**Hand-over after the visit: bench gantry**

The customer builds small bench cells for dispensing, inspection and light pick-and-place. They need a three-axis linear module gantry as the moving frame. They expect to take 80 a year. It should be a middle-priced product. Later orders will ask for other strokes, which must not mean a new design.

**Motion**
- Travel between hard stops: 230 mm across, 125 mm up. Front to back: 150 mm between limit sensors.
- Tool and part: 5 kg, centre of mass up to 50 mm ahead of the tool mounting face.
- Speed: 500 mm/s front to back, reached within 50 mm; 500 mm/s across; 300 mm/s up.
- Return to a taught point within 0.2 mm.

**Motors and supply**
- We supply the front-to-back axis driven, with home and limit sensing. Their cabinet has a 48 V stepper driver, 3 A a phase, and 24 V sensor inputs.
- They fit their own motors across and up. Both have NEMA 23 faces (holes on a 47.14 mm square, 38.1 mm pilot) and 8 mm shafts 21 mm long. The lift motor has a 3 mm key and a 2.5 N m brake. The cross motor is 64 mm long.
- With no lift motor and no tool fitted, the lifting part must stay where it is left.

**Fit**
- At most 700 mm wide and 750 mm deep as delivered. At most 550 mm high, with the cross motor on and at full lift.
- At most 18 kg without their motors, because it is carried between benches.
- The tool plate is 180 mm long, with M5 screws in two rows 70 mm apart. The bench takes M6 screws.

**Surroundings**
- Dry workshop, light dust, no chips or liquids. People change tools by hand.

# The design

**What moves, and what it tips on**

I start with the moving masses. I allow 6.2 kg for the part that travels front to back, 3.5 kg for a crossbeam, 0.9 kg for a tool slide and 5 kg for the payload: 15.6 kg. The customer's two motors add about 2.5 kg, so X has to push 18 kg. Reaching 500 mm/s in 50 mm takes 2.5 m/s², so 45 N plus about 10 N of friction.

The simplest layout is one base rail with a beam cantilevered from it. At the far end of the cross travel the payload hangs about 380 mm from that rail: 50 N × 0.38 m = 19 N m. On guide rods 33 mm apart that is 576 N, or 144 N on each of four rollers, before the beam's own weight. I choose a portal instead: two base rails 510 mm apart, two uprights and a crossbeam.

All five are the same module cut to three lengths: 447, 252 and 482 mm. A new stroke then changes profiles, rods, belts and, for a new span, the cross shafts. A longer lift or a heavier beam also changes what has to balance it.

Ball screws would be stiffer. At 500 mm/s a 10 mm lead needs 3,000 rpm, where a stepper has little torque left. A 5M timing belt on a 20-tooth pulley moves 100 mm a turn, so 500 mm/s is 300 rpm. That pulley also puts the belt's cords 42.9 mm above the profile's underside, with the rods at 45 mm, so the pull hardly pitches the carriage.

**Guides**

Each profile is extruded 6063 with two hardened 8 mm rods in its upper edges. The lips of the seats are rolled onto the rods. One die gives seats, T-slots and the hollow for the belt's return run. That is much tooling for 150 m a year, but every later length uses it. Grooved ball-bearing rollers grip the rods from outside, two on fixed screws and two on eccentric bushes that take up the play. A bush is turned from below by its roller screw and locked from the side, so it can be reset with a plate on the carriage.

The base rails see the worst tipping. Payload and beam hang ahead of the carriages: 50 N × 0.21 m + 44 N × 0.13 m = 16 N m. Braking at 6 m/s² with the beam raised adds 9.4 kg × 6 × 0.28 m = 16 N m. With the tool at one side, the nearer rail takes about 21 N m of this, and its upright and the cross motor add about 8 N m. One carriage, with rollers 53 mm apart, would put about 270 N on each of two rollers. Two in tandem span 155 mm and bring that to about 100 N, weight included, so each base rail gets two.

The crossbeam also gets two, because the tool plate is 180 mm long. Together they make a 204 × 85 mm face with sixteen M5 threads in rows 70 mm apart. The lift has one carriage a side. Its nearer carriage takes about 6.5 N m: 122 N over the 53 mm pitch, or 61 N a roller. At 11 mm from the screw's axis, the base's 100 N bends a 4 mm thread core at about 175 MPa.

**One motor at the rear corner**

Two X motors could rack the portal whenever one loses steps. I use one, with a 12 mm cross shaft, 420 mm long, to the other rail. At 0.8 N m it twists 0.002 rad, or 0.03 mm at the belt.

A stepper straight on the shaft, on a 54 mm bracket, would make the gantry 692 mm wide and leave 8 mm for its connector. A full step would also move 0.5 mm. I fold the motor back behind the rail on a 15-to-30-tooth belt stage. That halves the step to 0.25 mm and doubles the torque: 0.8 N m at 600 rpm becomes 1.6 N m, or 100 N at the belt. The 55 N needed is 0.9 N m.

**A beam that stays where it is left**

Crossbeam and slide weigh about 44 N. A counterweight would add 4.4 kg, break the 18 kg limit and have to be accelerated along X. I use a power spring, 25 × 0.45 × 2,400 mm, pulling a steel cord from a drum of 15 mm effective radius. It gives 0.10 N m, or 6.8 N on the cord, for each turn. Wound 7.25 turns it pulls 49 N with the beam down and 39 N after 140 mm of lift. Friction has to hold the remaining 5 N or so. The stress is 6 × 740 N mm / (25 × 0.45²) = 877 MPa. A cross motor needs 1.25 turns more, which brings it to about 1,030 MPa. The fatigue life at that stress is still to be worked out.

The spring does not carry the payload. The lift motor does: 50 N × 15.9 mm = 0.8 N m, plus up to 0.1 N m of spring error, against a 2.5 N m brake. Its keyed shaft goes straight into a hollow lift shaft, which saves a coupling. The hollow end needs a thin 6803 bearing, and a circlip's lugs would rub on its inner ring. The motor flange's spigot holds that bearing instead, so the flange must stay on even without a motor.

**Making the pieces**

The ten pulley housings are alike. At 800 a year a casting die does not pay, and the bearing seats need cutting anyway, so they are milled from 6061. So are carriages, plates and feet. Two bearings share one bore, cut from one side. Four long M4 screws hold each housing, two in the profile and two in the rods' ends. At an upright's foot they carry about 23 N m over 39.5 mm, roughly 290 N a screw.

The pulleys' shafts are turned C45 with ground seats. Belt clamps and nut bars are milled from free-cutting steel, because they are small and full of threads. The 1,600 buffers a year justify a moulding tool for TPU. Felt wipers are die cut. The reducer's cover, with its bosses and lead bridges, is sintered in PA12, which needs no tool at 80 a year. Bearings, rollers, belts, couplings, stepper, spring and sensors are bought.

**Wiring, assembly and service**

Nothing electric moves as delivered. The stepper's lead ends at a socket on the reducer cover. Two slot sensors sit on the right rail, with their leads running along it to a second socket. Each trips 25 mm before the buffers. Braked by 100 N and 10 N of friction, 18 kg slows at about 6 m/s² and stops in 21 mm.

Rods go into the profiles first, then nut bars, carriages, buffers and housings. Belts are threaded next and locked in clamps that slide in from the carriages' ends, so a belt can be changed without opening a module. The rails are joined by their shaft. Then come the uprights, whose foot plates tie each pair of base carriages so that the base belts can be tensioned, and then the crossbeam. The spring is wound last, by turning its case before its four screws go in.

**Check against the brief**

- Size: met. 620 × 664 mm of 700 × 750, and 475 mm of 550 high with the cross motor at full lift.
- Mass: not shown. My budget is 15.5 kg; the 10.6 kg that moves and about 5.7 kg of base come to 16.3 kg. That is too near 18 kg for estimates, so the pieces' masses have to be added up from the model.
- Travel: met. 258 mm across, 140 mm up, and 173 mm front to back between sensors (223 mm between buffers), for 230, 125 and 150 mm.
- Payload: not shown. The loads on the roller and housing screws are known, but their preload, fatigue and threads have to be worked out. So do the crossbeam's joints in its T-slot and the rollers' life under side load, which are also to be tested.
- X speed and run-up: met by calculation, with 100 N for the 55 N needed. The other two speeds depend on the customer's motors and are to be tested. I need their torque curves first: 300 rpm across, and more than 0.9 N m at 180 rpm for the lift.
- Return within 0.2 mm: to be tested. It needs microstepping and well-set rollers. The play and stretch of belts, key and shafts must be summed beforehand.
- Beam staying put: to be tested, since it rests on friction. With less than 5 N of it, the lift needs a drag or a flatter spring.
- Motor faces, tool rows, M6 bench screws, 48 V and 24 V: met. The cross motor also needs a coupling between two 8 mm shafts, which is not supplied.
- Other strokes: met by length alone, except that a longer lift or a heavier beam needs the balancer's spring reset or changed.
- Dust: felt wipers only, no cover strip; to be tested. Nothing guards hands from rollers and belts either. That is unresolved: the customer must say whether the cell will, or the modules need covers.
- Price: not costed, so a middle price can't be claimed until the pieces are quoted.

One weak spot stays open: the rear X stop and one Y stop. There the bar of the tension clamp meets only about 28 mm² of each buffer. On X the buffers are the last resort behind the sensors, and the only one once the emergency stop cuts the driver; Y has no sensors until the customer adds them. The 35 mm bar has to be widened over the buffers, and their squeeze worked out for 2.3 J. A full-speed hit is to be tested.

design.py (build123d, millimetres) builds the pieces and their assembly, and ends with product, the parts list, where each made piece names the folder of its shop programs. Its other words: bodies: what moves as one, the first standing still; joins: how the copies of a body hold; joints: a tree, each at 0 in the pose drawn; stops: copies that meet at the end of a range; couples: gears, screws, belts and cables; springs: their two ends; cables: drawn only; order: each copy with the way it comes from, and how far; show: about six seconds of the product at work; stands: false if it is held, hung or bolted down; mounted: what a wall, door or bench holds; in_place: wound, tied or threaded where it sits; carries: the load of its use; yearly: how many are made in a year; spec: the ratings, loads, sizes and flows of such a product; drives: what moves each axis; tools: tool points with their payload. Part 1 of 2:

FILE: design.py
"""Three-axis gantry of five timing-belt modules: two base rails (X), two uprights (Z) and a crossbeam (Y).

A module's own axes: x along the profile, y along the pulley shafts, z up from the profile's underside.
X carries its stepper. Y and Z have no motor: they end at NEMA 23 faces, for the buyer's own. A spring balancer carries the crossbeam.
"""
import math

from build123d import *


# Layout
rail_span = 510
base_length, beam_length, upright_length = 447, 482, 252
portal_at, slide_at = 81.5, 11  # middles of the carriage pairs along their profiles

# Metric coarse threads: pitch, clearance hole, counterbore
pitch_of = {3: 0.5, 4: 0.7, 5: 0.8}
clear_of = {3: 3.4, 4: 4.5, 5: 5.5, 6: 6.6}
sink_of = {4: 7.6, 5: 9.5}
countersink_d, lead_in = 9.2, 0.4

# Profile and guide rods
module_width, sole_width, sole_rise, shoulder_z = 43, 40, 7, 35.5
profile_wall, profile_web, profile_radius = 2, 1.7, 0.5
channel_z, neck_y, lip_wall = 36.5, 17.4, 1.2
rod_d, rod_y, rod_z, port_z = 8, 16.5, 45, 5.5
port_boss, port_slit, end_thread = 4.2, 1.7, 14
seat_play, lip_growth = 0.1, 0.155  # the rods' seats as extruded, before they are rolled shut
rod_pilot, rod_pilot_d = 3, 8.1  # the rods' ends locate the housings
slot_mouth, slot_lip, slot_width, slot_depth, side_slot_z = 6.2, 2, 11, 6.8, 28.5  # T-slot 6, which takes drop-in hammer nuts
buffer_length, buffer_width, buffer_seat_z, buffer_top, buffer_radius = 5, 10.6, 39.5, 55, 2
channel_y = rod_y - rod_d / 2 - lip_wall
corner_screws = [(side * rod_y, z) for z in (port_z, rod_z) for side in (-1, 1)]

# Belts and pulleys, HTD 5M
belt_pitch, belt_width, belt_back, cord_offset = 5, 15, 1.7, 0.57
tooth_d, tooth_sink = 3, 0.55  # the belts' teeth, without their root fillets
groove_d, groove_sink, flank_angle, tooth_tip_radius = 3.2, 0.6, 6, 0.5  # HTD 5M groove, 2.2 deep
pulley_teeth, pulley_width, pulley_bore, set_screw_y = 20, 16.8, 12, 3.5
flange_d, flange_thick, hub_d, hub_length = 34, 1.2, 15, 1.3
flange_bore, flange_seat_d, flange_seat, flange_spigot, flange_press = 12.1, 16, 2.5, 2.3, 0.04  # the second flange is pressed into the pulley
shaft_d, shaft_flat, flat_length = 10, 0.5, 14
body_d, seat_d, stub_d = 11.98, 10.004, 9.98  # under the pulley g7, bearing seats k5, ends for the hubs g7
bearing_d, bearing_width, inner_ring_d, bearing_bore = 26, 8, 15.1, 26.01  # 6000-2RS in an H7 bore
clip_groove_d, clip_groove_width, clip_thick = 27.2, 1.3, 1.2  # DIN 472 26 x 1.2
lead = pulley_teeth * belt_pitch


def tip_radius(teeth):
    return teeth * belt_pitch / math.tau - cord_offset


# Pulley housing
housing_height, housing_shoulder, axis_x, axis_z, nose_radius, nose_blend = 53, 48, 29, 27, 28, 6
rib_corner, groove_count, groove_pitch, groove_width = 8, 7, 3.6, 1.6
groove_depth, groove_floor, groove_start, groove_end_angle = 1.5, 27, 20.5, -12
groove_runout = 14  # grooves run out with the slitting saw's radius
notch_y, notch_reach, notch_radius = 11.2, 4.8, 5
room_width, room_radius = 22, 6
room_steps = [(42, 39), (34, 44), (23, 47.5)]  # height and depth round the pulley
lip_d, register_depth, mount_square = 22.5, 1.2, 24
relief_width, relief_depth, relief_inset, relief_radius, relief_angle = 6, 1.5, 7, 21.5, 18
relief_length, relief_height = 32, 22
half_width = module_width / 2
shoulder = room_width / 2
bearing_end = shoulder + bearing_width
rib_band = groove_pitch * (groove_count - 1) / 2
mount_holes = [(a * mount_square / 2, b * mount_square / 2) for a in (-1, 1) for b in (-1, 1)]

# Shaft ends, measured from the middle of the housing
coupling_stub, outer_stub = 40, 48
beam_stub_d, beam_stub, beam_stub_shoulder = 8, 48, 23
coupling_d, coupling_length, coupling_hub, coupling_inset = 32, 32, 13.5, 4.5
coupling_screw_at, coupling_screw_out, coupling_screw_seat = 11.5, 10.5, 4
cross_shaft_d, cross_shaft_length = 12, 420
lift_bearing_bore, lift_bearing_width, lift_ring_d, lift_seat_d, collar_d = 17, 5, 19.9, 17.005, 19  # 6803-2RS round the hollow end, seat k5
hollow_end, hollow_floor = 21, 6  # takes the lift motor's 8 mm shaft
key_width, keyway_to, keyway_end, runout_d = 3, 5.4, 9, 3.6  # for a 3 x 3 key, DIN 6885
collar_end = bearing_end - lift_bearing_width

# Carriage
carriage_length, carriage_width, carriage_radius = 102, 85, 4
skirt_z, deck_z, face_z = 37, 51, 61
tunnel_width, rod_way_d = 36.4, 9.2  # the ends close round the rods, and meet the buffers there
roller_x, roller_y, roller_d, roller_width, roller_room = 26.5, 29, 22, 10, 11.6
bush_d, bush_play, bush_head_d, bush_head, bush_seat_d, bush_seat, throw = 8, 0.03, 10, 1.9, 10.5, 2, 0.5
bush_slot, bush_slot_depth, bush_lock_z = 1.6, 0.9, 55
tool_hole_x, tool_hole_inner, tool_hole_y, tool_hole_mouth = 42.5, 11, 35, 6.4
wiper_x, wiper_y, wiper_d, wiper_thick, wiper_seat_d = 44.5, 24.6, 9.5, 8, 8.8
clamp_x, clamp_y, clamp_adjust, clamp_slot, clamp_sink, clamp_sink_depth = 42.5, 13, 5, 4.4, 8, 2.3
ear_d, ear_room, ear_z = 8, 8.4, 56
line_y, line_depth, band_depth = 19.5, 0.6, 0.3
tension_y, tension_z, tension_thread = 6.3, 55.5, 8
link_x, link_y, link_thread = 30, 5, 7
flag_x, flag_screw_x, flag_screw_z, flag_thread = 26.5, 9, 56, 6.5
tool_holes = [(a * x, b * tool_hole_y) for x in (tool_hole_x, tool_hole_inner) for a in (-1, 1) for b in (-1, 1)]
clamp_places = [(a * clamp_x, b * clamp_y) for a in (-1, 1) for b in (-1, 1)]
wiper_places = [(a * wiper_x, b * wiper_y) for a in (-1, 1) for b in (-1, 1)]

# Belt clamps and carriage link, measured from their screws
clamp_width, clamp_bottom, clamp_top, clamp_head_width, clamp_head_z = 21, 37.5, 50.8, 24, 48.8
clamp_tail, belt_room, clamp_side_play = 26, 1.8, 0.3
bar_gap, bar_length, bar_width, bar_top, bar_radius = 1, 9, 35, 60, 1
tension_tail = 27.5  # sets the grooves so that a belt of nominal length is taut in the middle of the take-up
lock_sink_d, lock_sink_z, lock_length = 7.4, 55.5, 12
belt_set_x, belt_set_length = -4.5, 6
draw_length, draw_gap, draw_y, draw_z, draw_thread = 35, 5, 5.5, 47.5, 15  # the lift belts' tensioner
link_margin, link_bottom, link_seat_z, link_sink_d = 5, 44.5, 47, 6.2
belt_land_z = axis_z + tip_radius(pulley_teeth)
slit_floor, slit_roof = belt_land_z - groove_sink, belt_land_z + belt_room  # the floor clears the root fillets of the belt's teeth
clamp_nose = carriage_length / 2 - clamp_x
bar_start = clamp_nose + bar_gap
draw_tail = draw_length - clamp_nose  # puts the set screw of a lift tension clamp where the others have theirs
link_span = carriage_length - clamp_x - link_x
link_holes, ear_places = [(-link_span, -link_y), (-link_span, link_y)], [(0, -clamp_y), (0, clamp_y)]

# Feet and plates
foot_length, foot_width, foot_height, foot_seat_width, foot_inset = 60, 68, 10, 40.6, 0.5
foot_hole_x, foot_hole_y = 20, 27.5
seat_depth, plate_radius, plate_thick, slot_screw_grip = 1, 4, 10, 4
foot_plate_length, foot_plate_width, plate_sink, stand_sink = 156, 84, 5.5, 4.5
spacer_d, spacer_length, sleeve_bore = 8, 12, 4.2
spacer_seat_d, spacer_seat = 8.1, 2
beam_seat_width, beam_plate_sink = 43.2, 5.2
tongue_length, tongue_height, tongue_play, tongue_radius = 4.5, 1.8, 0.1, 1  # a beam plate's tongue lies in the slot and butts on the housing
nut_bar_width, nut_bar_thick, nut_bar_radius, nut_pitches = 10, 4, 1, (22.5, 9)
nut_bar_length = foot_length + 2 * foot_inset
nut_holes = [(side * x, 0) for x in nut_pitches for side in (-1, 1)]
beam_inset = (rail_span - beam_length) / 2
stand_height = spacer_length - spacer_seat
foot_holes = [(a * foot_hole_x, b * foot_hole_y) for a in (-1, 1) for b in (-1, 1)]
foot_screws, beam_screws = nut_holes[:2], [(0, x - beam_inset - nut_bar_length / 2) for x in nut_pitches]
foot_plate_holes = [(a * (carriage_length / 2 + x), b * tool_hole_y) for x in (tool_hole_inner, -tool_hole_x) for a in (-1, 1) for b in (-1, 1)]
upright_back = housing_height - foot_plate_length / 2
stand_holes = [(upright_back - z, y) for y, z in corner_screws]

# Motor faces, NEMA 23
motor_frame, motor_length, motor_pilot_d, motor_hole_square, motor_flange = 56.4, 64, 38.1, 47.14, 5
motor_shaft_d, motor_shaft_length, motor_hole_d, front_bell, rear_bell = 8, 21, 5.1, 10, 14
motor_holes = [(a * motor_hole_square / 2, b * motor_hole_square / 2) for a in (-1, 1) for b in (-1, 1)]
spigot_d, spigot_length, spigot_lead, shaft_way_d, pilot_play = 25.95, 1.1, 0.3, 20, 0.05

# Motor bracket on the crossbeam
bracket_width, bracket_depth, bracket_height, bracket_floor = 55, 50, 54, 7
bracket_flange, bracket_flange_thick, bracket_radius, window_width = 57, 7.5, 2, 42
window_radius = 3.5
motor_thread, motor_drill, pilot_depth = 5.5, 7, 8
anchor_z, anchor_thread = 38, 10
anchor_x = (bracket_width + window_width) / 4
seam_width, seam_depth = 0.5, 0.4

# Motor flange on the left upright
lift_flange_thick, lift_pilot_depth, head_room_d, lift_end_play = 6, 2, 9.8, 0.2
lift_spigot = half_width - bearing_end - lift_end_play

# Belt reducer of the X stepper, measured from the rail's pulley shaft
wheel_teeth, pinion_teeth, reducer_centres, reducer_belt_width = 30, 15, 67.7, 9
reducer_pulley_width, reducer_flange, reducer_rim, reducer_gap = 12, 1.5, 2.5, 1
reducer_screw_z = (reducer_pulley_width + reducer_flange) / 2
wheel_screw_angles = (0, 8 * 360 / wheel_teeth)  # one set screw on the flat, one on the round
motor_shift = 1  # the stepper slides this far on its screws, to tension the belt
reducer_front, reducer_rear, reducer_height, reducer_thick, reducer_radius, reducer_sink = -29, 131, 58, 8, 5, 4.2
cover_depth, cover_wall, cover_boss_d, cover_grip = 24.5, 2.5, 7, 23
cover_screws = [(x, side * 24.5) for x in (31.5, 101.5) for side in (-1, 1)]
socket_x, socket_y, socket_d, gland_d, gland_pitch = 115.5, 13, 12, 12, 1.5
lead_heights, lead_depth, lead_d, grommet_d, bridges_x, bridge_width = (-19, -9), 17, 3, 6, (-12, 14, 46, 88), 6

# Spring balancer on the right upright, measured from the housing's side: x down, y to the rear.
# The cord runs from the crossbeam over a free sheave to a drum, which a power spring turns.
nose_d, balancer_thick, balancer_sink = 58, 9, 4.2
cord_d, cord_z, sheave_radius, drum_radius = 1.5, 17.75, 17, 15  # the radii are those of the cord's middle
sheave_start, sheave_d, sheave_flange_start, sheave_end, sheave_flange_d, sheave_chamfer, sheave_groove = 10, 36, 23.5, 27.5, 40, 1, 2
sheave_bearing_d, sheave_bearing_width, sheave_ring_d, sheave_bore, sheave_lip_d = 16, 5, 8.5, 15.99, 13.5  # 625-2RS in an M7 bore
sheave_spacer_bore = 5.2
reel_y, reel_end_d, reel_recess, reel_play = 62, 70, 3, 0.1
reel_bearing_d, reel_bearing_width, reel_ring_d, reel_bore, reel_lip_d = 19, 5, 12.9, 19.01, 16.5  # 6800-2RS in H7 bores
case_d, case_bore, case_depth, case_floor, case_chamfer, case_relief, case_thread = 64, 52, 26, 6.5, 4, 0.5, 8
spring_width, spring_thick, spring_turns, coil_pitch, hook_d, hook_seat_d, hook_depth = 25, 0.45, 24, 0.6, 4, 4.2, 0.9
arbor_d, arbor_shoulder_d, arbor_shoulder, arbor_play, arbor_slot, arbor_slot_depth = 16, 12.5, 0.4, 0.1, 0.8, 2.5
drum_start, drum_end, drum_d, drum_groove, cord_hole_d, ferrule_d, ferrule_room, ferrule_length = 10, 27, 38, 7, 2, 4, 4.3, 4
standoff_d, standoff_length, eye_d, eye_width, eye_shank_d = 10, 25, 16, 8, 5
stop_d, stop_start, stop_length, stop_radius = 10, 8, 6, 4  # sits low on the eye, so that it stays under the sheave at full lift
sheave_bearing_z = cord_z - sheave_bearing_width / 2
room_floor = reel_recess - case_depth
arbor_start, drum_core_d, outer_hook = room_floor - reel_bearing_width, 2 * drum_radius - cord_d, case_bore / 2 + hook_depth
cord_hole_y = drum_radius + cord_hole_d / 4
case_screws = [(spot.position.X, spot.position.Y) for spot in PolarLocations((case_d + case_bore) / 4, 4, 45)]

# Home and limit sensors on the right rail's outer side
sensor_plate_length, sensor_plate_width, sensor_plate_thick, sensor_plate_radius = 46, 13, 4, 2
sensor_plate_screw, sensor_screw, sensor_base, sensor_overrun = 17.5, 8, 4, 10
flag_width, flag_thick, flag_radius, flag_top, flag_tip = 30, 1.21, 1.21, 60, 33.5
clip_places, lead_z = (-20, 60), (12, 8)
lead_out_x, lead_out = 165, 22  # from here on the leads keep clear of the bench screws

# Travel: the buffers meet a carriage's end, or its tension clamp
tension_reach = bar_gap + bar_length
lift_at = buffer_length + (carriage_length - upright_length) / 2
x_range = [buffer_length + carriage_length - base_length / 2 - portal_at, base_length / 2 - buffer_length - tension_reach - carriage_length - portal_at]
y_range = [buffer_length + tension_reach + carriage_length - beam_length / 2 - slide_at, beam_length / 2 - buffer_length - carriage_length - slide_at]
z_range = [0, upright_length - carriage_length - 2 * buffer_length]

UP = (Align.CENTER, Align.CENTER, Align.MIN)
DOWN = (Align.CENTER, Align.CENTER, Align.MAX)


def on_face(origin, normal):
    return Location(Plane(origin, z_dir=normal))


def drill(places, d, depth):
    """Holes that go down from each place."""
    with Locations(*places):
        Cylinder(d / 2, depth, align=DOWN, mode=Mode.SUBTRACT)


def tap(places, d, depth):
    """Tapped holes, drilled three pitches deeper than the thread."""
    drill(places, d, depth)
    drill(places, d - pitch_of[d], depth + 3 * pitch_of[d])


def counterbore(places, d, sink, depth):
    """Holes for the cap screw of that thread."""
    drill(places, clear_of[d], depth)
    drill(places, sink_of[d], sink)


def at_height(points, z):
    return [(x, y, z) for x, y in points]


def from_below(points, z):
    return [on_face((x, y, z), (0, 0, -1)) for x, y in points]


def mirrored(half):
    """A closed outline from its right half."""
    return half + [(-y, z) for y, z in reversed(half)]


def turned(outline):
    """A solid of revolution about z from (radius, z) corners."""
    with BuildSketch(Plane.XZ) as section:
        Polygon(*outline, align=None)
    revolve(section.sketch, Axis.Z)


# Modules


def profile_section(rolled=True):
    """With the lips of the seats rolled onto the rods, or open as extruded."""
    play, growth = (0, 0) if rolled else (seat_play, lip_growth)
    nut_wall = slot_width / 2 + profile_web
    with BuildSketch() as section:
        Polygon(*mirrored([(sole_width / 2, 0), (half_width, sole_rise), (half_width, shoulder_z), (neck_y, shoulder_z), (neck_y, rod_z), (channel_y, rod_z), (channel_y, channel_z)]), align=None)
        with Locations(Pos(0, 0), Pos(half_width, side_slot_z) * Rot(0, 0, 90), Pos(-half_width, side_slot_z) * Rot(0, 0, -90)):
            Polygon(*mirrored([(slot_mouth / 2, -1), (slot_mouth / 2, slot_lip), (slot_width / 2, slot_lip), (slot_width / 2, slot_depth)]), align=None, mode=Mode.SUBTRACT)
        # Hollow for the belt's return strand
        Polygon(*mirrored([(nut_wall, slot_depth + profile_web), (nut_wall, profile_wall), (rod_y - port_boss, profile_wall), (rod_y - port_boss, port_z + port_boss),
                           (half_width - profile_wall, port_z + port_boss), (half_width - profile_wall, side_slot_z - nut_wall),
                           (half_width - slot_depth - profile_web, side_slot_z - nut_wall), (half_width - slot_depth - profile_web, channel_z - profile_wall)]), align=None, mode=Mode.SUBTRACT)
        fillet([corner for corner in section.vertices() if corner.Y < rod_z - 1], profile_radius)
        with Locations((-rod_y, rod_z), (rod_y, rod_z)):
            Circle(rod_d / 2 + lip_wall + growth)
            Circle(rod_d / 2 + play, mode=Mode.SUBTRACT)
        with Locations((-neck_y - rod_d / 2, rod_z), (neck_y + rod_d / 2, rod_z)):
            Rectangle(rod_d, rod_d + 4 * lip_wall, mode=Mode.SUBTRACT)
        with Locations(*corner_screws[:2]):
            Circle((4 - pitch_of[4]) / 2, mode=Mode.SUBTRACT)
            Rectangle(port_slit, port_boss + 1, align=(Align.CENTER, Align.MIN), mode=Mode.SUBTRACT)
    return section.sketch


def make_profile(length, rolled=True):
    with BuildPart() as profile:
        extrude(Plane.YZ * profile_section(rolled), length / 2, both=True)
        # The rod seats are cut back at both ends, so that the buffers are caught on the rods
        with Locations((-length / 2, 0, buffer_seat_z), (length / 2, 0, buffer_seat_z)):
            Box(2 * buffer_length, module_width, housing_height, align=UP, mode=Mode.SUBTRACT)
        drill([on_face((end * length / 2, y, z), (end, 0, 0)) for end in (-1, 1) for y, z in corner_screws[:2]], 4, end_thread)
    return profile.part


def make_rod(length):
    with BuildPart() as rod:
        Cylinder(rod_d / 2, length + 2 * rod_pilot)
        chamfer(rod.edges().filter_by(GeomType.CIRCLE), lead_in)
        tap([on_face((0, 0, end * (length / 2 + rod_pilot)), (0, 0, end)) for end in (-1, 1)], 4, end_thread + rod_pilot)
    return rod.part


def make_base_profile():
    return make_profile(base_length)


def make_beam_profile():
    return make_profile(beam_length)


def make_upright_profile():
    return make_profile(upright_length)


def make_base_rod():
    return make_rod(base_length)


def make_beam_rod():
    return make_rod(beam_length)


def make_upright_rod():
    return make_rod(upright_length)


def make_buffer():
    with BuildPart() as buffer:
        with BuildSketch():
            with Locations((0, (buffer_seat_z + buffer_top) / 2 - rod_z)):
                RectangleRounded(buffer_width, buffer_top - buffer_seat_z, buffer_radius)
        extrude(amount=buffer_length, taper=1)
        with BuildSketch():
            Circle(rod_d / 2)
        extrude(amount=buffer_length, taper=0.5, mode=Mode.SUBTRACT)
    return buffer.part


def housing_outline(ribs):
    """The housing seen along its shaft: across the ribs, or beside them."""
    with BuildSketch() as outline:
        with Locations((axis_x, axis_z)):
            Circle(nose_radius)
        Rectangle(2 * axis_x + nose_radius, housing_height, align=Align.MIN, mode=Mode.INTERSECT)
        Rectangle(housing_shoulder, housing_height, align=Align.MIN)
        if ribs:
            with Locations((0, axis_z)):
                Rectangle(axis_x + nose_radius, housing_height - axis_z, align=Align.MIN)
            fillet(outline.vertices().sort_by_distance((axis_x + nose_radius, housing_height))[0], rib_corner)
        fillet([corner for corner in outline.vertices() if abs(corner.X - housing_shoulder) < 0.01 and 0 < corner.Y < housing_height], nose_blend)
    return outline.sketch


def groove_ends():
    """Centres of the arcs with which a groove begins and ends."""
    reach, angle = groove_floor + groove_runout, math.radians(groove_end_angle)
    return (groove_start, housing_height - groove_depth + groove_runout), (axis_x + reach * math.cos(angle), axis_z + reach * math.sin(angle))


def groove_outline():
    start, end = groove_ends()
    floor = housing_height - groove_depth
    with BuildSketch() as core:
        with Locations((axis_x, axis_z)):
            Circle(groove_floor)
        Rectangle(2 * axis_x + nose_radius, floor, align=Align.MIN, mode=Mode.INTERSECT)
    with BuildSketch() as outline:
        Polygon((axis_x, axis_z), end, (end[0], start[1]), start, (groove_start, floor), (axis_x, floor), align=None)
        add(core.sketch, mode=Mode.SUBTRACT)
        with Locations(start, end):
            Circle(groove_runout)
    return outline.sketch


def relief_outlines():
    """Shallow pockets round the bearing in each side."""
    with BuildSketch() as reliefs:
        with Locations(*[(housing_shoulder / 2, z) for z in (relief_inset, 2 * axis_z - relief_inset)]):
            SlotCenterToCenter(relief_length, relief_width)
        with Locations((relief_inset, axis_z)):
            SlotCenterToCenter(relief_height, relief_width, rotation=90)
        SlotArc(Edge.make_circle(relief_radius, Plane((axis_x, axis_z, 0)), -relief_angle, relief_angle), relief_width)
    return reliefs.sketch


def notch_outlines():
    """Room for the heads of the four corner screws."""
    with BuildSketch() as notches:
        with Locations(*[(math.copysign(notch_y + 2 * notch_radius, y), z + math.copysign(2 * notch_radius - notch_reach, z - axis_z)) for y, z in corner_screws]):
            RectangleRounded(4 * notch_radius, 4 * notch_radius, notch_radius)
    return notches.sketch


def make_pulley_housing():
    def across(y):
        return on_face((axis_x, y, axis_z), (0, 1, 0))

    with BuildPart() as housing:
        extrude(Plane.XZ * housing_outline(False), half_width, both=True)
        extrude(Plane.XZ * housing_outline(True), rib_band, both=True)
        groove = groove_outline()
        for k in range(groove_count):
            extrude(Plane.XZ.offset(k * groove_pitch - rib_band) * groove, groove_width / 2, both=True, mode=Mode.SUBTRACT)
        extrude(Plane.YZ.offset(housing_shoulder) * notch_outlines(), nose_radius, mode=Mode.SUBTRACT)
        for side in (-1, 1):
            extrude(Plane.XZ.offset(side * half_width) * relief_outlines(), relief_depth, both=True, mode=Mode.SUBTRACT)
        for height, depth in room_steps:
            with BuildSketch(Plane.YZ):
                with Locations((0, axis_z)):
                    RectangleRounded(room_width, height, room_radius)
            extrude(amount=depth, mode=Mode.SUBTRACT)
        # One bore carries both bearings, between a lip and a circlip
        drill([across(half_width)], bearing_bore, half_width + bearing_end)
        drill([across(half_width)], lip_d, module_width)
        drill([across(bearing_end + clip_groove_width)], clip_groove_d, clip_groove_width)
        drill([across(register_depth - half_width)], bearing_d, register_depth)
        drill([on_face((axis_x + x, half_width, axis_z + z), (0, 1, 0)) for x, z in mount_holes], 4, module_width)
        drill([on_face((0, y, z), (-1, 0, 0)) for y, z in corner_screws], clear_of[4], housing_shoulder)
        drill([on_face((0, y, z), (-1, 0, 0)) for y, z in corner_screws[2:]], rod_pilot_d, rod_pilot)
    return housing.part


def pulley_section(teeth):
    """HTD 5M: round roots, flanks that open, and rounded tips."""
    radius, flank = tip_radius(teeth), math.radians(flank_angle)
    root = (radius - groove_sink - groove_d / 2 * math.sin(flank), groove_d / 2 * math.cos(flank))
    mouth = (root[0] + groove_d * math.cos(flank), root[1] + groove_d * math.sin(flank))
    with BuildSketch() as groove:
        with BuildLine():
            Polyline(root, mouth, (mouth[0], -mouth[1]), (root[0], -root[1]))
            ThreePointArc((root[0], -root[1]), (radius - groove_sink - groove_d / 2, 0), root)
        make_face()
    with BuildSketch() as section:
        Circle(radius)
        with PolarLocations(0, teeth):
            add(groove.sketch, mode=Mode.SUBTRACT)
        fillet([corner for corner in section.vertices() if math.hypot(corner.X, corner.Y) > radius - 0.01], tooth_tip_radius)
    return section.sketch


def make_pulley():
    radius, face = tip_radius(pulley_teeth), pulley_width / 2
    with BuildPart() as pulley:
        extrude(pulley_section(pulley_teeth), face, both=True)
        with Locations((0, 0, -face)):
            Cylinder(flange_d / 2, flange_thick, align=DOWN)
            Cylinder(hub_d / 2, flange_thick + hub_length, align=DOWN)
        drill([(0, 0, face)], pulley_bore, room_width)
        drill([(0, 0, face)], flange_seat_d, flange_seat)
        drill([on_face((radius, 0, z), (1, 0, 0)) for z in (-set_screw_y, set_screw_y)], 4, radius)
    return pulley.part


def make_pulley_flange():
    bore, spigot, top, bottom = flange_bore / 2, (flange_seat_d + flange_press) / 2, flange_thick + hub_length, -flange_spigot
    with BuildPart() as flange:
        turned([(bore, bottom), (spigot - lead_in, bottom), (spigot, bottom + lead_in), (spigot, 0), (flange_d / 2, 0), (flange_d / 2, flange_thick),
                (hub_d / 2, flange_thick), (hub_d / 2, top), (bore + lead_in, top), (bore, top - lead_in)])
    return flange.part


def shaft_blank(*steps):
    """A pulley shaft along z, of its body and steps (diameter, from, to), with the flat for the pulley's set screws toward +x."""
    with BuildPart() as shaft:
        for d, start, end in ((body_d, -shoulder, shoulder), *steps):
            with Locations((0, 0, start)):
                Cylinder(d / 2, end - start, align=UP)
        chamfer([shaft.edges().sort_by(Axis.Z)[k] for k in (0, -1)], lead_in)
        with Locations((pulley_bore - shaft_flat, 0, 0)):
            Box(pulley_bore, pulley_bore, flat_length, mode=Mode.SUBTRACT)
    return shaft.part


# The steps of the shafts: the bearings stop on the body's shoulders
lip_seat, clip_seat, coupling_end = (seat_d, -bearing_end, -shoulder), (seat_d, shoulder, bearing_end), (stub_d, bearing_end, coupling_stub)
idler_steps = [lip_seat, clip_seat]
drive_steps = [*idler_steps, coupling_end]
through_steps = [*drive_steps, (stub_d, -outer_stub, -bearing_end)]
beam_steps = [*idler_steps, (stub_d, bearing_end, beam_stub_shoulder), (beam_stub_d, beam_stub_shoulder, beam_stub)]
lift_steps = [lip_seat, (stub_d, -coupling_stub, -bearing_end), (lift_seat_d, collar_end, hollow_end), (collar_d, shoulder, collar_end)]


def make_idler_axle():
    return shaft_blank(*idler_steps)


def make_drive_shaft():
    return shaft_blank(*drive_steps)


def make_through_shaft():
    with BuildPart() as shaft:
        add(shaft_blank(*through_steps))
        with Locations((shaft_d - shaft_flat, 0, -outer_stub)):
            Box(shaft_d, shaft_d, flat_length, align=UP, mode=Mode.SUBTRACT)
    return shaft.part


def make_beam_shaft():
    return shaft_blank(*beam_steps)


def make_lift_shaft():
    """Hollow at its outer end, for the keyed shaft of a NEMA 23 motor with brake."""
    with BuildPart() as shaft:
        add(shaft_blank(*lift_steps))
        with Locations((0, 0, hollow_end)):
            CounterSinkHole(motor_shaft_d / 2, motor_shaft_d / 2 + lead_in, hollow_end - hollow_floor, 90)
            Box(keyway_to, key_width, hollow_end - keyway_end, align=(Align.MIN, Align.CENTER, Align.MAX), mode=Mode.SUBTRACT)
        drill([on_face((body_d / 2, 0, keyway_end), (1, 0, 0))], runout_d, body_d / 2)
    return shaft.part


def make_cross_shaft():
    with BuildPart() as shaft:
        Cylinder(cross_shaft_d / 2, cross_shaft_length)
        chamfer(shaft.edges().filter_by(GeomType.CIRCLE), lead_in)
    return shaft.part


# Carriages


def roller_bay():
    with BuildSketch() as bay:
        RectangleRounded(2 * (roller_x + roller_room), 2 * (roller_y + roller_room), roller_room)
    return bay.sketch


def clamp_slots(width):
    with BuildSketch() as slots:
        with Locations(*clamp_places):
            SlotCenterToCenter(clamp_adjust, width)
    return slots.sketch


def ear_slots():
    """Open at the carriage's ends, so that a clamp slides in and out with the belt in it."""
    with BuildSketch() as slots:
        with Locations(*[(math.copysign(carriage_length / 2, x), y) for x, y in clamp_places]):
            SlotCenterToCenter(carriage_length - 2 * clamp_x + clamp_adjust, ear_room)
    return slots.sketch


def make_carriage():
    with BuildPart() as carriage:
        with BuildSketch(Plane.XY.offset(skirt_z)):
            RectangleRounded(carriage_length, carriage_width, carriage_radius)
        extrude(amount=face_z - skirt_z)
        Box(carriage_length, tunnel_width, deck_z, align=UP, mode=Mode.SUBTRACT)
        drill([on_face((carriage_length / 2, y, rod_z), (1, 0, 0)) for y in (-rod_y, rod_y)], rod_way_d, carriage_length)
        extrude(roller_bay(), deck_z, mode=Mode.SUBTRACT)
        drill(at_height(wiper_places, deck_z), wiper_seat_d, deck_z)
        extrude(ear_slots(), ear_z, mode=Mode.SUBTRACT)
        extrude(clamp_slots(clamp_slot), face_z, mode=Mode.SUBTRACT)
        extrude(Plane.XY.offset(face_z) * clamp_slots(clamp_sink), -clamp_sink_depth, mode=Mode.SUBTRACT)
        with Locations((0, -clamp_y, face_z), (0, clamp_y, face_z)):
            Box(2 * clamp_x, clamp_sink, band_depth, align=DOWN, mode=Mode.SUBTRACT)
        with BuildSketch(Plane.YZ):
            with Locations((-line_y, face_z), (line_y, face_z)):
                RegularPolygon(line_depth, 4)
        extrude(amount=carriage_length / 2, both=True, mode=Mode.SUBTRACT)
        # Tool face: M5 threads
        with Locations(*at_height(tool_holes, face_z)):
            CounterSinkHole(5 / 2, tool_hole_mouth / 2, face_z - deck_z, 90)
        drill(at_height(tool_holes[:4], deck_z), clear_of[5], deck_z)
        # Fixed rollers on one side. On the other, eccentric bushes: each is turned from below by its roller's screw, and locked from the side
        drill([(x, roller_y, face_z) for x in (-roller_x, roller_x)], 5, face_z - deck_z)
        bushes = [(x, -roller_y, face_z) for x in (-roller_x, roller_x)]
        drill(bushes, bush_d, face_z - deck_z)
        drill(bushes, bush_seat_d, bush_seat)
        drill([on_face((x, -carriage_width / 2, bush_lock_z), (0, -1, 0)) for x in (-roller_x, roller_x)], 4, carriage_width / 2 - roller_y)
        tap([on_face((end * carriage_length / 2, y, tension_z), (end, 0, 0)) for end in (-1, 1) for y in (-tension_y, tension_y)], 3, tension_thread)
        tap([on_face((flag_x + x, carriage_width / 2, flag_screw_z), (0, 1, 0)) for x in (-flag_screw_x, flag_screw_x)], 3, flag_thread)
        tap(from_below([(link_x, -link_y), (link_x, link_y)], deck_z), 3, link_thread)
    return carriage.part


def make_eccentric_bush():
    length = face_z - deck_z
    with BuildPart() as bush:
        Cylinder((bush_d - bush_play) / 2, length, align=DOWN)
        chamfer(bush.edges().sort_by(Axis.Z)[0], lead_in)
        Cylinder(bush_head_d / 2, bush_head, align=DOWN)
        drill([(throw, 0, 0)], 5, length)
        Box(bush_head_d, bush_slot, bush_slot_depth, align=DOWN, mode=Mode.SUBTRACT)
    return bush.part


def make_wiper():
    with BuildPart() as wiper:
        Cylinder(wiper_d / 2, wiper_thick, align=UP)
    return wiper.part


def clamp_teeth(tail, nose):
    """Places of the belt's teeth in a clamp between these ends."""
    return [belt_pitch / 2 - tail + k * belt_pitch for k in range(round((tail + nose) / belt_pitch))]


def round_ears():
    with BuildSketch() as ears:
        with Locations(*ear_places):
            Circle(ear_d / 2)
    return ears.sketch


def long_ears():
    """They fill the carriage's slots from end to end, and pass a buffer's blow on to it."""
    root = (ear_d - ear_room - clamp_adjust) / 2
    with BuildSketch() as ears:
        with Locations(*[(root, y) for _, y in ear_places]):
            Circle(ear_d / 2)
            Rectangle(clamp_nose - root, ear_d, align=(Align.MIN, Align.CENTER))
    return ears.sketch


def add_ears(outlines):
    """Two tapped ears, which slide in the slots under the carriage's deck."""
    extrude(Plane.XY.offset(clamp_top) * outlines, ear_z - clamp_top)
    drill(at_height(ear_places, ear_z), 4, ear_z - clamp_head_z)


def clamp_section(bottom):
    with BuildSketch() as section:
        Polygon(*mirrored([(clamp_width / 2, bottom), (clamp_width / 2, clamp_head_z), (clamp_head_width / 2, clamp_head_z), (clamp_head_width / 2, clamp_top)]), align=None)
    return section.sketch


def add_slit(tail, nose):
    """The toothed slit, which the belt's end enters from the side."""
    with BuildSketch(Plane.XZ.offset(belt_width / 2 + clamp_side_play)) as slit:
        with Locations((-tail, slit_floor)):
            Rectangle(tail + nose, slit_roof - slit_floor, align=Align.MIN)
        with Locations(*[(x, slit_floor) for x in clamp_teeth(tail, nose)]):
            Circle(groove_d / 2)
    extrude(slit.sketch, -clamp_width, mode=Mode.SUBTRACT)


def clamp_body(tail, nose, ears):
    with BuildPart() as clamp:
        extrude(Plane.YZ.offset(-tail) * clamp_section(clamp_bottom), tail + nose)
        add_ears(ears)
        add_slit(tail, nose)
    return clamp.part


def make_belt_clamp():
    with BuildPart() as clamp:
        add(clamp_body(clamp_tail, clamp_nose, long_ears()))
        drill([(belt_set_x, 0, clamp_top)], 4, clamp_top - slit_roof)
        tap([on_face((-clamp_tail, y, draw_z), (-1, 0, 0)) for y in (-draw_y, draw_y)], 3, draw_thread)
    return clamp.part


def make_lift_tension_clamp():
    """Lies under the lift carriage's deck. Two screws draw it toward the fixed clamp, and are reached from the carriage's top."""
    with BuildPart() as clamp:
        with Locations((clamp_nose, 0, clamp_bottom)):
            Box(draw_length, clamp_width, clamp_top - clamp_bottom, align=(Align.MAX, Align.CENTER, Align.MIN))
        add_slit(draw_tail, clamp_nose)
        drill([(belt_set_x, 0, clamp_top)], 4, clamp_top - slit_roof)
        drill([on_face((clamp_nose, y, draw_z), (1, 0, 0)) for y in (-draw_y, draw_y)], clear_of[3], draw_length)
    return clamp.part


def make_tension_clamp():
    middle = bar_start + bar_length / 2
    with BuildPart() as clamp:
        add(clamp_body(tension_tail, bar_start + bar_length, round_ears()))
        with BuildSketch(Plane.XY.offset(clamp_top)):
            with Locations((middle, 0)):
                RectangleRounded(bar_length, bar_width, bar_radius)
        extrude(amount=bar_top - clamp_top)
        drill([on_face((bar_start + bar_length, y, tension_z), (1, 0, 0)) for y in (-tension_y, tension_y)], clear_of[3], bar_length)
        drill([(middle, 0, bar_top)], lock_sink_d, bar_top - lock_sink_z)
        drill([(middle, 0, bar_top)], 4, bar_top - slit_roof)
    return clamp.part


def make_carriage_link():
    with BuildPart() as link:
        extrude(Plane.YZ.offset(link_margin) * clamp_section(link_bottom), -link_span - 2 * link_margin)
        with Locations((-link_span, 0, clamp_head_z)):
            Box(2 * link_margin, clamp_head_width, deck_z - clamp_head_z, align=UP)
        add_ears(round_ears())
        drill(from_below(link_holes, link_bottom), clear_of[3], deck_z - link_bottom)
        drill(from_below(link_holes, link_bottom), link_sink_d, link_seat_z - link_bottom)
    return link.part


# Pieces that join the modules


def make_foot():
    top = foot_height + seat_depth
    with BuildPart() as foot:
        with BuildSketch():
            RectangleRounded(foot_length, foot_width, plate_radius)
        extrude(amount=top)
        with Locations((0, 0, top)):
            Box(foot_length, foot_seat_width, seat_depth, align=DOWN, mode=Mode.SUBTRACT)
        drill(at_height(foot_holes, top), clear_of[6], top)
        counterbore(from_below(foot_screws, 0), 5, foot_height - slot_screw_grip, top)
    return foot.part


def make_nut_bar():
    """Spreads the pull of two screws along the slot's lips; it butts on the housing, which sets its place."""
    with BuildPart() as bar:
        with BuildSketch():
            RectangleRounded(nut_bar_length, nut_bar_width, nut_bar_radius)
        extrude(amount=-nut_bar_thick)
        drill(nut_holes, 5, nut_bar_thick)
    return bar.part


def make_foot_plate():
    with BuildPart() as plate:
        with BuildSketch():
            RectangleRounded(foot_plate_length, foot_plate_width, plate_radius)
        extrude(amount=plate_thick)
        counterbore(at_height(foot_plate_holes, plate_thick), 5, plate_sink, plate_thick)
        counterbore(from_below(stand_holes, 0), 4, stand_sink, plate_thick)
        drill(at_height(stand_holes, plate_thick), spacer_seat_d, spacer_seat)
    return plate.part


def sleeve(outside, length, bore=sleeve_bore):
    with BuildPart() as tube:
        Cylinder(outside / 2, length, align=UP)
        drill([(0, 0, length)], bore, length)
    return tube.part


def make_upright_spacer():
    return sleeve(spacer_d, spacer_length)


def beam_tongue():
    with BuildSketch() as tongue:
        with Locations((0, -beam_inset - tongue_length / 2)):
            RectangleRounded(slot_mouth - tongue_play, tongue_length, tongue_radius)
    return tongue.sketch


def make_beam_plate():
    top = plate_thick + seat_depth
    with BuildPart() as plate:
        with BuildSketch():
            RectangleRounded(carriage_length, carriage_width, plate_radius)
        extrude(amount=top)
        with Locations((0, 0, top)):
            Box(beam_seat_width, carriage_width, seat_depth, align=DOWN, mode=Mode.SUBTRACT)
        extrude(Plane.XY.offset(plate_thick) * beam_tongue(), tongue_height)
        counterbore(at_height(tool_holes[:4], top), 5, beam_plate_sink, top)
        counterbore(from_below(beam_screws, 0), 5, plate_thick - slot_screw_grip, top)
    return plate.part


def add_spigot(length=spigot_length):
    """Centres a piece in the bore or the register of a pulley housing."""
    radius = spigot_d / 2
    turned([(0, 0), (radius, 0), (radius, spigot_lead - length), (radius - spigot_lead, -length), (0, -length)])


def make_motor_bracket():
    under_flange = bracket_height - bracket_flange_thick
    with BuildPart() as bracket:
        with BuildSketch():
            RectangleRounded(bracket_width, bracket_depth, bracket_radius)
        extrude(amount=under_flange)
        with BuildSketch(Plane.XY.offset(under_flange)):
            RectangleRounded(bracket_flange, bracket_flange, bracket_radius)
        extrude(amount=bracket_flange_thick)
        add_spigot()
        with BuildSketch(Plane.XY.offset(bracket_floor)):
            Rectangle(bracket_flange, bracket_flange)
            RectangleRounded(bracket_width - 2 * seam_depth, bracket_depth - 2 * seam_depth, bracket_radius - seam_depth, mode=Mode.SUBTRACT)
        extrude(amount=-seam_width, mode=Mode.SUBTRACT)
        with BuildSketch(Plane.XZ):
            with Locations((0, (bracket_floor + under_flange) / 2)):
                RectangleRounded(window_width, under_flange - bracket_floor, window_radius)
        extrude(amount=bracket_flange / 2, both=True, mode=Mode.SUBTRACT)
        # NEMA 23 face
        drill([(0, 0, bracket_height)], motor_pilot_d + pilot_play, pilot_depth)
        drill(at_height(motor_holes, bracket_height), 4, motor_thread)
        drill(at_height(motor_holes, bracket_height), 4 - pitch_of[4], motor_drill)
        drill([(0, 0, bracket_floor)], shaft_way_d, bracket_floor + spigot_length)
        drill(at_height(mount_holes, bracket_floor), clear_of[4], bracket_floor)
        tap([on_face((anchor_x, bracket_depth / 2, anchor_z), (0, 1, 0))], 4, anchor_thread)
    return bracket.part


def make_lift_flange():
    """NEMA 23 face for the lift's motor and brake. Its spigot holds the thin 6803 by the outer ring alone, in place of a circlip."""
    floor = lift_flange_thick - lift_pilot_depth
    with BuildPart() as flange:
        with BuildSketch():
            RectangleRounded(bracket_flange, bracket_flange, plate_radius)
        extrude(amount=lift_flange_thick)
        add_spigot(lift_spigot)
        drill([(0, 0, lift_flange_thick)], motor_pilot_d + pilot_play, lift_pilot_depth)
        drill([(0, 0, floor)], lip_d, floor + lift_spigot)
        drill(at_height(motor_holes, lift_flange_thick), 4, lift_flange_thick)
        drill(at_height(mount_holes, lift_flange_thick), head_room_d, lift_pilot_depth)
        drill(at_height(mount_holes, floor), clear_of[4], floor)
        with Locations(*at_height(mount_holes, floor)):
            Cone(0, countersink_d / 2, countersink_d / 2, align=DOWN, mode=Mode.SUBTRACT)
    return flange.part


# Belt reducer and sensors


def reducer_outline(inset=0):
    with BuildSketch() as outline:
        with Locations(((reducer_front + reducer_rear) / 2, 0)):
            RectangleRounded(reducer_rear - reducer_front - 2 * inset, reducer_height - 2 * inset, reducer_radius - inset)
    return outline.sketch


def pilot_slot():
    with BuildSketch() as slot:
        with Locations((reducer_centres, 0)):
            SlotCenterToCenter(motor_shift, motor_pilot_d + pilot_play)
    return slot.sketch


def make_reducer_plate():
    with BuildPart() as plate:
        extrude(reducer_outline(), reducer_thick)
        add_spigot()
        drill([(0, 0, reducer_thick)], shaft_way_d, reducer_thick + spigot_length)
        counterbore(at_height(mount_holes, reducer_thick), 4, reducer_sink, reducer_thick)
        # NEMA 23 face
        extrude(pilot_slot(), reducer_thick, mode=Mode.SUBTRACT)
        drill([(reducer_centres + x, y, reducer_thick) for x, y in motor_holes], 4, reducer_thick)
        drill(at_height(cover_screws, reducer_thick), 3, reducer_thick)
        drill([(socket_x, socket_y, reducer_thick)], gland_d, reducer_thick)
    return plate.part


def make_reducer_cover():
    inside = cover_depth - cover_wall
    with BuildPart() as cover:
        extrude(reducer_outline(), cover_depth)
        fillet(cover.edges().group_by(Axis.Z)[-1], cover_wall)
        extrude(reducer_outline(cover_wall), inside, mode=Mode.SUBTRACT)
        with Locations(*cover_screws):
            Cylinder(cover_boss_d / 2, inside, align=UP)
        drill(at_height(cover_screws, cover_depth), clear_of[3], cover_depth)
        drill(at_height(cover_screws, cover_depth), 6, cover_depth - cover_grip)
        drill([(socket_x, y, cover_depth) for y in (-socket_y, socket_y)], socket_d + 0.4, cover_wall)
        # Bridges keep the sensor leads off the belt and the pulleys
        with Locations(*[(x, sum(lead_heights) / 2, inside) for x in bridges_x]):
            Box(bridge_width, lead_heights[1] - lead_heights[0] + 8, inside - lead_depth + 3, align=DOWN)
        drill([on_face((x + bridge_width / 2, y, lead_depth), (1, 0, 0)) for x in bridges_x for y in lead_heights], lead_d + 0.8, bridge_width)
        drill([on_face((reducer_front, y, lead_depth), (-1, 0, 0)) for y in lead_heights], grommet_d, cover_wall)
    return cover.part


def reducer_pulley(teeth, bore, screw_angles):
    """One flange each: the wheel's lies toward the plate, the pinion's toward the cover."""
    radius = tip_radius(teeth)
    with BuildPart() as pulley:
        extrude(pulley_section(teeth), reducer_pulley_width)
        Cylinder(radius + reducer_rim, reducer_flange, align=UP)
        drill([(0, 0, reducer_pulley_width)], bore, reducer_pulley_width)
        drill([Rot(0, 0, angle) * on_face((radius, 0, reducer_screw_z), (1, 0, 0)) for angle in screw_angles], 4, radius)
    return pulley.part


def make_reducer_wheel():
    return reducer_pulley(wheel_teeth, shaft_d, wheel_screw_angles)


def make_reducer_pinion():
    return reducer_pulley(pinion_teeth, motor_shaft_d, [0])


def make_sensor_plate():
    with BuildPart() as plate:
        with BuildSketch():
            RectangleRounded(sensor_plate_length, sensor_plate_width, sensor_plate_radius)
        extrude(amount=sensor_plate_thick)
        drill([(x, 0, sensor_plate_thick) for x in (-sensor_plate_screw, sensor_plate_screw)], clear_of[5], sensor_plate_thick)
        drill([(x, 0, sensor_plate_thick) for x in (-sensor_screw, sensor_screw)], 3, sensor_plate_thick)
    return plate.part


def make_sensor_flag():
    inner, vane = carriage_width / 2, side_slot_z + flag_thick / 2
    with BuildPart() as flag:
        with BuildSketch(Plane.YZ) as section:
            Polygon((inner, flag_top), (inner, vane), (flag_tip, vane), (flag_tip, vane - flag_thick), (inner + flag_thick, vane - flag_thick), (inner + flag_thick, flag_top), align=None)
            fillet(section.vertices().sort_by_distance((inner, vane))[0], flag_radius)
            fillet(section.vertices().sort_by_distance((inner + flag_thick, vane - flag_thick))[0], flag_radius + flag_thick)
        extrude(amount=flag_width / 2, both=True)
        drill([on_face((x, inner + flag_thick, flag_screw_z), (0, 1, 0)) for x in (-flag_screw_x, flag_screw_x)], clear_of[3], flag_thick)
    return flag.part


# Spring balancer


def balancer_outline():
    """Round the sheave's axis, and back to the reel."""
    lean = math.asin((reel_end_d - nose_d) / 2 / reel_y)
    with BuildSketch() as outline:
        with BuildLine():
            nose = CenterArc((0, 0), nose_d / 2, 180 + math.degrees(lean), 180 - 2 * math.degrees(lean))
            end = CenterArc((0, reel_y), reel_end_d / 2, -math.degrees(lean), 180 + 2 * math.degrees(lean))
            Line(nose @ 1, end @ 0)
            Line(end @ 1, nose @ 0)
        make_face()
    return outline.sketch


def make_balancer_plate():
    reel = from_below([(0, reel_y)], 0)
    with BuildPart() as plate:
        extrude(balancer_outline(), balancer_thick)
        chamfer(plate.edges().group_by(Axis.Z)[-1], lead_in)
        add_spigot()
        counterbore(at_height(mount_holes, balancer_thick), 4, balancer_sink, balancer_thick)
        drill([(0, 0, balancer_thick)], 5, balancer_thick + spigot_length)
        # The spring case turns in this recess to set the spring, and four screws then hold it
        drill(reel, case_d + reel_play, reel_recess)
        drill(reel, reel_bore, reel_recess + reel_bearing_width)
        drill(reel, reel_lip_d, balancer_thick)
        drill([(x, reel_y + y, balancer_thick) for x, y in case_screws], clear_of[3], balancer_thick)
    return plate.part


def make_cord_sheave():
    """Its lip lies behind the bearing, so that it is captive between that and the balancer plate."""
    body, flange, seat = sheave_d / 2, sheave_flange_d / 2, sheave_bearing_z
    with BuildPart() as sheave:
        with BuildSketch(Plane.XZ):
            Polygon((sheave_lip_d / 2, sheave_start), (body, sheave_start), (body, sheave_flange_start), (flange, sheave_flange_start), (flange, sheave_end - sheave_chamfer),
                    (flange - sheave_chamfer, sheave_end), (sheave_bore / 2, sheave_end), (sheave_bore / 2, seat), (sheave_lip_d / 2, seat), align=None)
            with Locations((sheave_radius - cord_d / 2, cord_z)):
                SlotOverall(4 * sheave_groove, sheave_groove, align=(Align.MIN, Align.CENTER), mode=Mode.SUBTRACT)
        revolve(axis=Axis.Z)
    return sheave.part


def make_sheave_spacer():
    return sleeve(spacer_d, sheave_bearing_z - balancer_thick, sheave_spacer_bore)


def make_spring_case():
    """Behind the housing."""
    with BuildPart() as case:
        with Locations((0, 0, reel_recess)):
            Cylinder(case_d / 2, case_depth + case_floor, align=DOWN)
        chamfer(case.edges().sort_by(Axis.Z)[0], case_chamfer)
        chamfer(case.edges().sort_by(Axis.Z)[-1], lead_in)
        drill([(0, 0, reel_recess)], case_bore, case_depth)
        drill([(-outer_hook, 0, reel_recess)], hook_seat_d, case_depth)  # undercut seat of the spring's eye
        drill([(0, 0, room_floor)], reel_bore, reel_bearing_width)
        drill([(0, 0, arbor_start)], reel_lip_d, case_relief)
        tap(at_height(case_screws, reel_recess), 3, case_thread)
    return case.part


arbor_top = reel_recess - arbor_play
arbor_steps = [(seat_d, arbor_start, room_floor), (seat_d, arbor_top, reel_recess + reel_bearing_width), (stub_d, reel_recess + reel_bearing_width, drum_end)]


def make_spring_arbor():
    """Behind the housing."""
    with BuildPart() as arbor:
        for d, start, end in (*arbor_steps, (arbor_shoulder_d, room_floor, arbor_top), (arbor_d, room_floor + arbor_shoulder, arbor_top - arbor_shoulder)):
            with Locations((0, 0, start)):
                Cylinder(d / 2, end - start, align=UP)
        chamfer([arbor.edges().sort_by(Axis.Z)[k] for k in (0, -1)], lead_in)
        with Locations((arbor_d / 2, 0, room_floor)):
            Box(2 * arbor_slot_depth, arbor_slot, case_depth, align=UP, mode=Mode.SUBTRACT)  # for the spring's tab
        with Locations((shaft_d - shaft_flat, 0, drum_end)):
            Box(shaft_d, shaft_d, flat_length, align=DOWN, mode=Mode.SUBTRACT)
    return arbor.part


def make_cord_drum():
    """Behind the sheave."""
    bore, core, flange, near, far = shaft_d / 2, drum_core_d / 2, drum_d / 2, cord_z - drum_groove / 2, cord_z + drum_groove / 2
    with BuildPart() as drum:
        turned([(bore, drum_start), (flange, drum_start), (flange, near), (core, near), (core, far), (flange, far), (flange, drum_end), (bore, drum_end)])
        drill([on_face((core, 0, cord_z), (1, 0, 0))], 4, core)
        # The cord's end passes through the flange, and its ferrule lies in a pocket
        drill([(0, cord_hole_y, drum_end)], cord_hole_d, drum_end - far)
        drill([(0, cord_hole_y, drum_end)], ferrule_room, ferrule_length)
    return drum.part


def make_cord_standoff():
    return sleeve(standoff_d, standoff_length)


# Bought parts


def add_socket(z, across_flats, depth):
    with BuildSketch(Plane.XY.offset(z)) as hexagon:
        RegularPolygon(across_flats / 2, 6, major_radius=False)
    extrude(hexagon.sketch, -depth, mode=Mode.SUBTRACT)


def shank(d, length):
    return [(0, -length), (0.38 * d, -length), (d / 2, 0.12 * d - length)]

def cap_screw(d, length):
    """ISO 4762"""
    head, key = {3: (5.5, 2.5), 4: (7, 3), 5: (8.5, 4)}[d]
    with BuildPart() as screw:
        turned([*shank(d, length), (d / 2, 0), (head / 2, 0), (head / 2, 0.9 * d), (0.45 * head, d), (0, d)])
        add_socket(d, key, 0.55 * d)
    return screw.part


def button_screw(d, length):
    """ISO 7380"""
    head, height, key = 1.9 * d, 0.55 * d, {3: 2, 4: 2.5, 5: 3}[d]
    with BuildPart() as screw:
        with BuildSketch(Plane.XZ):
            with BuildLine():
                Polyline((0.2 * head, height), (0, height), *shank(d, length), (d / 2, 0), (head / 2, 0), (head / 2, 0.15 * height))
                RadiusArc((head / 2, 0.15 * height), (0.2 * head, height), -0.6 * head)
            make_face()
        revolve(axis=Axis.Z)
        add_socket(height, key, 0.6 * height)
    return screw.part


def countersunk_screw(length):
    """ISO 10642 M4"""
    with BuildPart() as screw:
        turned([*shank(4, length), (2, -2.48), (4.48, 0), (0, 0)])
        add_socket(0, 2.5, 1.7)
    return screw.part


def set_screw(length):
    """ISO 4026 M4"""
    with BuildPart() as screw:
        turned([*shank(4, length), (2, 0), (0, 0)])
        add_socket(0, 2, 3)
    return screw.part


def ring(bore, outside, height):
    with BuildPart() as part:
        Cylinder(outside / 2, height, align=UP)
        drill([(0, 0, height)], bore, height)
    return part.part


def slot_nut():
    """Hammer nut M5 for T-slot 6: it drops in through the mouth and turns a quarter."""
    with BuildPart() as nut:
        with BuildSketch() as outline:
            Rectangle(5.8, 10.2)
            fillet([corner for corner in outline.vertices() if corner.X * corner.Y > 0], 4)
        extrude(amount=-4)
        drill([(0, 0, 0)], 5, 4)
    return nut.part


def circlip():
    with BuildPart() as clip:
        with BuildSketch():
            Circle(clip_groove_d / 2)
            with Locations((0.4, 0)):
                Circle(11.4, mode=Mode.SUBTRACT)
            with Locations((10.8, -4), (10.8, 4)):
                Circle(2)
                Circle(1, mode=Mode.SUBTRACT)
            Rectangle(clip_groove_d, 4.6, align=(Align.MIN, Align.CENTER), mode=Mode.SUBTRACT)
        extrude(amount=clip_thick)
    return clip.part


def track_roller():
    """Sealed ball-bearing roller with a groove for the 8 mm rod."""
    with BuildPart() as roller:
        with BuildSketch(Plane.XZ):
            with Locations((2.5, 0)):
                Rectangle(roller_d / 2 - 2.5, roller_width, align=(Align.MIN, Align.CENTER))
            with Locations((roller_y - rod_y + 0.1, 0)):
                Circle(rod_d / 2 + 0.12, mode=Mode.SUBTRACT)
            with Locations((8, -roller_width / 2), (8, roller_width / 2)):
                Rectangle(6, 0.6, mode=Mode.SUBTRACT)
        revolve(axis=Axis.Z)
    return roller.part


def belt(centres, teeth_a, teeth_b, width, plain_run=False):
    """A belt round two pulleys, at the origin and further along x."""
    a, b = tip_radius(teeth_a), tip_radius(teeth_b)
    lean = math.asin((a - b) / centres)

    def loop(grow):
        upper = [Vector(x + (r + grow) * math.sin(lean), (r + grow) * math.cos(lean)) for x, r in ((0, a), (centres, b))]
        lower = [Vector(p.X, -p.Y) for p in upper]
        return Wire([Edge.make_three_point_arc((-a - grow, 0), Vector(-a - grow, a + grow) / math.sqrt(2), upper[0]), Edge.make_line(*upper),
                     Edge.make_three_point_arc(upper[1], (centres + b + grow, 0), lower[1]), Edge.make_line(*lower[::-1]),
                     Edge.make_three_point_arc(lower[0], Vector(-a - grow, -a - grow) / math.sqrt(2), (-a - grow, 0))])

    cords = loop(cord_offset)
    count = round(cords.length / belt_pitch)
    teeth = [cords.position_at(k / count) + cords.tangent_at(k / count).cross(Vector(0, 0, 1)) * (cord_offset + tooth_sink) for k in range(count)]
    with BuildPart() as band:
        with BuildSketch():
            add(Face(loop(belt_back), [loop(0)]))
            with Locations(*[tooth for tooth in teeth if not (plain_run and tooth.Y > 0 and axis_x < tooth.X < centres - axis_x)]):
                Circle(tooth_d / 2)
        extrude(amount=width / 2, both=True)
    return band.part


def module_belt(length):
    return belt(length + 2 * axis_x, pulley_teeth, pulley_teeth, belt_width, plain_run=True)


def coupling():
    """Disc coupling with two slit clamping hubs: 10 mm bore toward -z, 12 mm toward +z."""
    radius, inner = coupling_d / 2, coupling_length / 2 - coupling_hub
    with BuildPart() as unit:
        for end, bore in ((-1, shaft_d), (1, cross_shaft_d)):
            turned([(r, end * z) for r, z in ((bore / 2, inner), (radius - 1.5, inner), (radius, inner + 1.5), (radius, coupling_length / 2 - 1),
                                              (radius - 1, coupling_length / 2), (bore / 2, coupling_length / 2))])
            with Locations((radius / 2, 0, end * coupling_screw_at)):
                Box(radius, 1, 9, mode=Mode.SUBTRACT)
            with Locations((radius / 2 + 1, 0, end * (coupling_screw_at - 4.5))):
                Box(radius, coupling_d, 0.8, mode=Mode.SUBTRACT)
            seat = (coupling_screw_out, -coupling_screw_seat, end * coupling_screw_at)
            drill([on_face(seat, (0, 1, 0))], 6, radius)
            drill([on_face(seat, (0, -1, 0))], 3.2, coupling_screw_seat)
            drill([on_face(seat, (0, -1, 0))], 3, coupling_d)
            with PolarLocations(11.5, 2, 45 * end):
                Cylinder(3, inner, align=UP if end > 0 else DOWN)
        turned([(7, -0.3), (radius - 1, -0.3), (radius - 1, 0.3), (7, 0.3)])
    return unit.part


def motor_section():
    with BuildSketch() as section:
        RectangleRounded(motor_frame, motor_frame, 4)
        with Locations(*[(x * 1.2, y * 1.2) for x, y in motor_holes]):
            RectangleRounded(18, 18, 4, mode=Mode.SUBTRACT)
    return section.sketch


def motor_front_bell():
    with BuildPart() as bell:
        with BuildSketch():
            RectangleRounded(motor_frame, motor_frame, 4)
        extrude(amount=-motor_flange)
        extrude(motor_section(), -front_bell)
        Cylinder(motor_pilot_d / 2, 1.6, align=UP)
        drill([(0, 0, 1.6)], motor_shaft_d + 0.06, front_bell + 1.6)
        drill(motor_holes, motor_hole_d, motor_flange)
    return bell.part


def motor_stator():
    with BuildPart() as stator:
        extrude(Plane.XY.offset(-front_bell) * motor_section(), front_bell + rear_bell - motor_length)
        drill([(0, 0, 0)], 38.2, motor_length)
    return stator.part


def motor_rear_bell():
    with BuildPart() as bell:
        extrude(Plane.XY.offset(-motor_length) * motor_section(), rear_bell)
        drill([(0, 0, 0)], motor_shaft_d + 0.06, motor_length - 3)
    return bell.part


def motor_rotor():
    with BuildPart() as rotor:
        turned([(0, 4 - motor_length), (motor_shaft_d / 2, 4 - motor_length), (motor_shaft_d / 2, rear_bell + 0.2 - motor_length), (19, rear_bell + 0.2 - motor_length),
                (19, -front_bell - 0.2), (motor_shaft_d / 2, -front_bell - 0.2), (motor_shaft_d / 2, motor_shaft_length), (0, motor_shaft_length)])
        with Locations((motor_shaft_d - shaft_flat, 0, motor_shaft_length)):
            Box(motor_shaft_d, motor_shaft_d, 15, align=DOWN, mode=Mode.SUBTRACT)
    return rotor.part


def slot_sensor():
    with BuildPart() as sensor:
        Box(2 * sensor_screw + 7, sensor_plate_width, sensor_base, align=UP)
        with Locations((0, -4.5), (0, 4.5)):
            Box(7, 4, 14, align=UP)
        drill([(x, 0, sensor_base) for x in (-sensor_screw, sensor_screw)], 3.2, sensor_base)
    return sensor.part


def panel_socket():
    """M12 round socket, IEC 61076-2-101, with its solder end behind the panel."""
    with BuildPart() as socket:
        turned([(0, -13), (4, -13), (4, -9), (socket_d / 2, -9), (socket_d / 2, 0), (8.5, 0), (8.5, 3), (6, 3), (6, 13), (4.2, 13), (4.2, 5), (0, 5)])
        with PolarLocations(2.5, 4, 45):
            Cylinder(0.5, 11, align=UP)
        with Locations((4, 0, 0)):
            Box(1.4, 1.4, 12, align=UP)
    return socket.part


def socket_nut():
    """ISO 4035 M12x1"""
    with BuildPart() as nut:
        with BuildSketch():
            RegularPolygon(9, 6, major_radius=False)
            Circle(socket_d / 2, mode=Mode.SUBTRACT)
        extrude(amount=6)
    return nut.part


def cable_gland():
    with BuildPart() as gland:
        turned([(3.25, -8), (6, -8), (6, 5.5), (8.35, 5.5), (8.35, 16), (7.9, 17.1), (6, 22), (3.25, 22)])
        with BuildSketch():
            RegularPolygon(7.5, 6, major_radius=False)
            Circle(3.25, mode=Mode.SUBTRACT)
        extrude(amount=3.5)
    return gland.part


def grommet():
    with BuildPart() as part:
        turned([(1.6, 1.2), (4.2, 1.2), (4.2, 0), (grommet_d / 2, 0), (grommet_d / 2, -cover_wall), (3.8, -cover_wall), (3.2, -cover_wall - 1.2), (1.6, -cover_wall - 1.2)])
    return part.part


def cable_clip():
    with BuildPart() as clip:
        with BuildSketch(Plane.YZ):
            Polygon((-5, 0), (9, 0), (9, 1), (-4, 1), (-4, 8.3), (3, 8.3), (3, 9.3), (-5, 9.3), align=None)
        extrude(amount=6, both=True)
    return clip.part


def spiral_spring():
    """Power spring, as it is wound with the crossbeam down: a tab in the arbor's slot, a rolled eye in the case's wall."""
    first = (arbor_d + coil_pitch) / 2
    radii = [*[first + k * coil_pitch / 2 for k in range(2 * spring_turns + 1)], case_bore / 2 - coil_pitch]
    ends = [radius * (-1) ** k for k, radius in enumerate(radii)]

    def side(grow):
        marks = [x + grow * math.copysign(1, x) for x in ends]
        return [Edge.make_three_point_arc((p, 0), ((p + q) / 2, (q - p) / 2), (q, 0)) for p, q in zip(marks, marks[1:])]

    def tip(x):
        return Edge.make_line((x - spring_thick / 2, 0), (x + spring_thick / 2, 0))

    with BuildPart() as spring:
        with BuildSketch():
            add(Face(Wire([tip(first), *side(-spring_thick / 2), tip(ends[-1]), *side(spring_thick / 2)[::-1]])))
            with Locations((first + spring_thick / 4, 0)):
                Rectangle(arbor_slot_depth, spring_thick, align=(Align.MAX, Align.CENTER))
            with Locations((-outer_hook, 0)):
                Circle(hook_d / 2)
                Circle(hook_d / 2 - spring_thick, mode=Mode.SUBTRACT)
        extrude(amount=spring_width)
    return spring.part
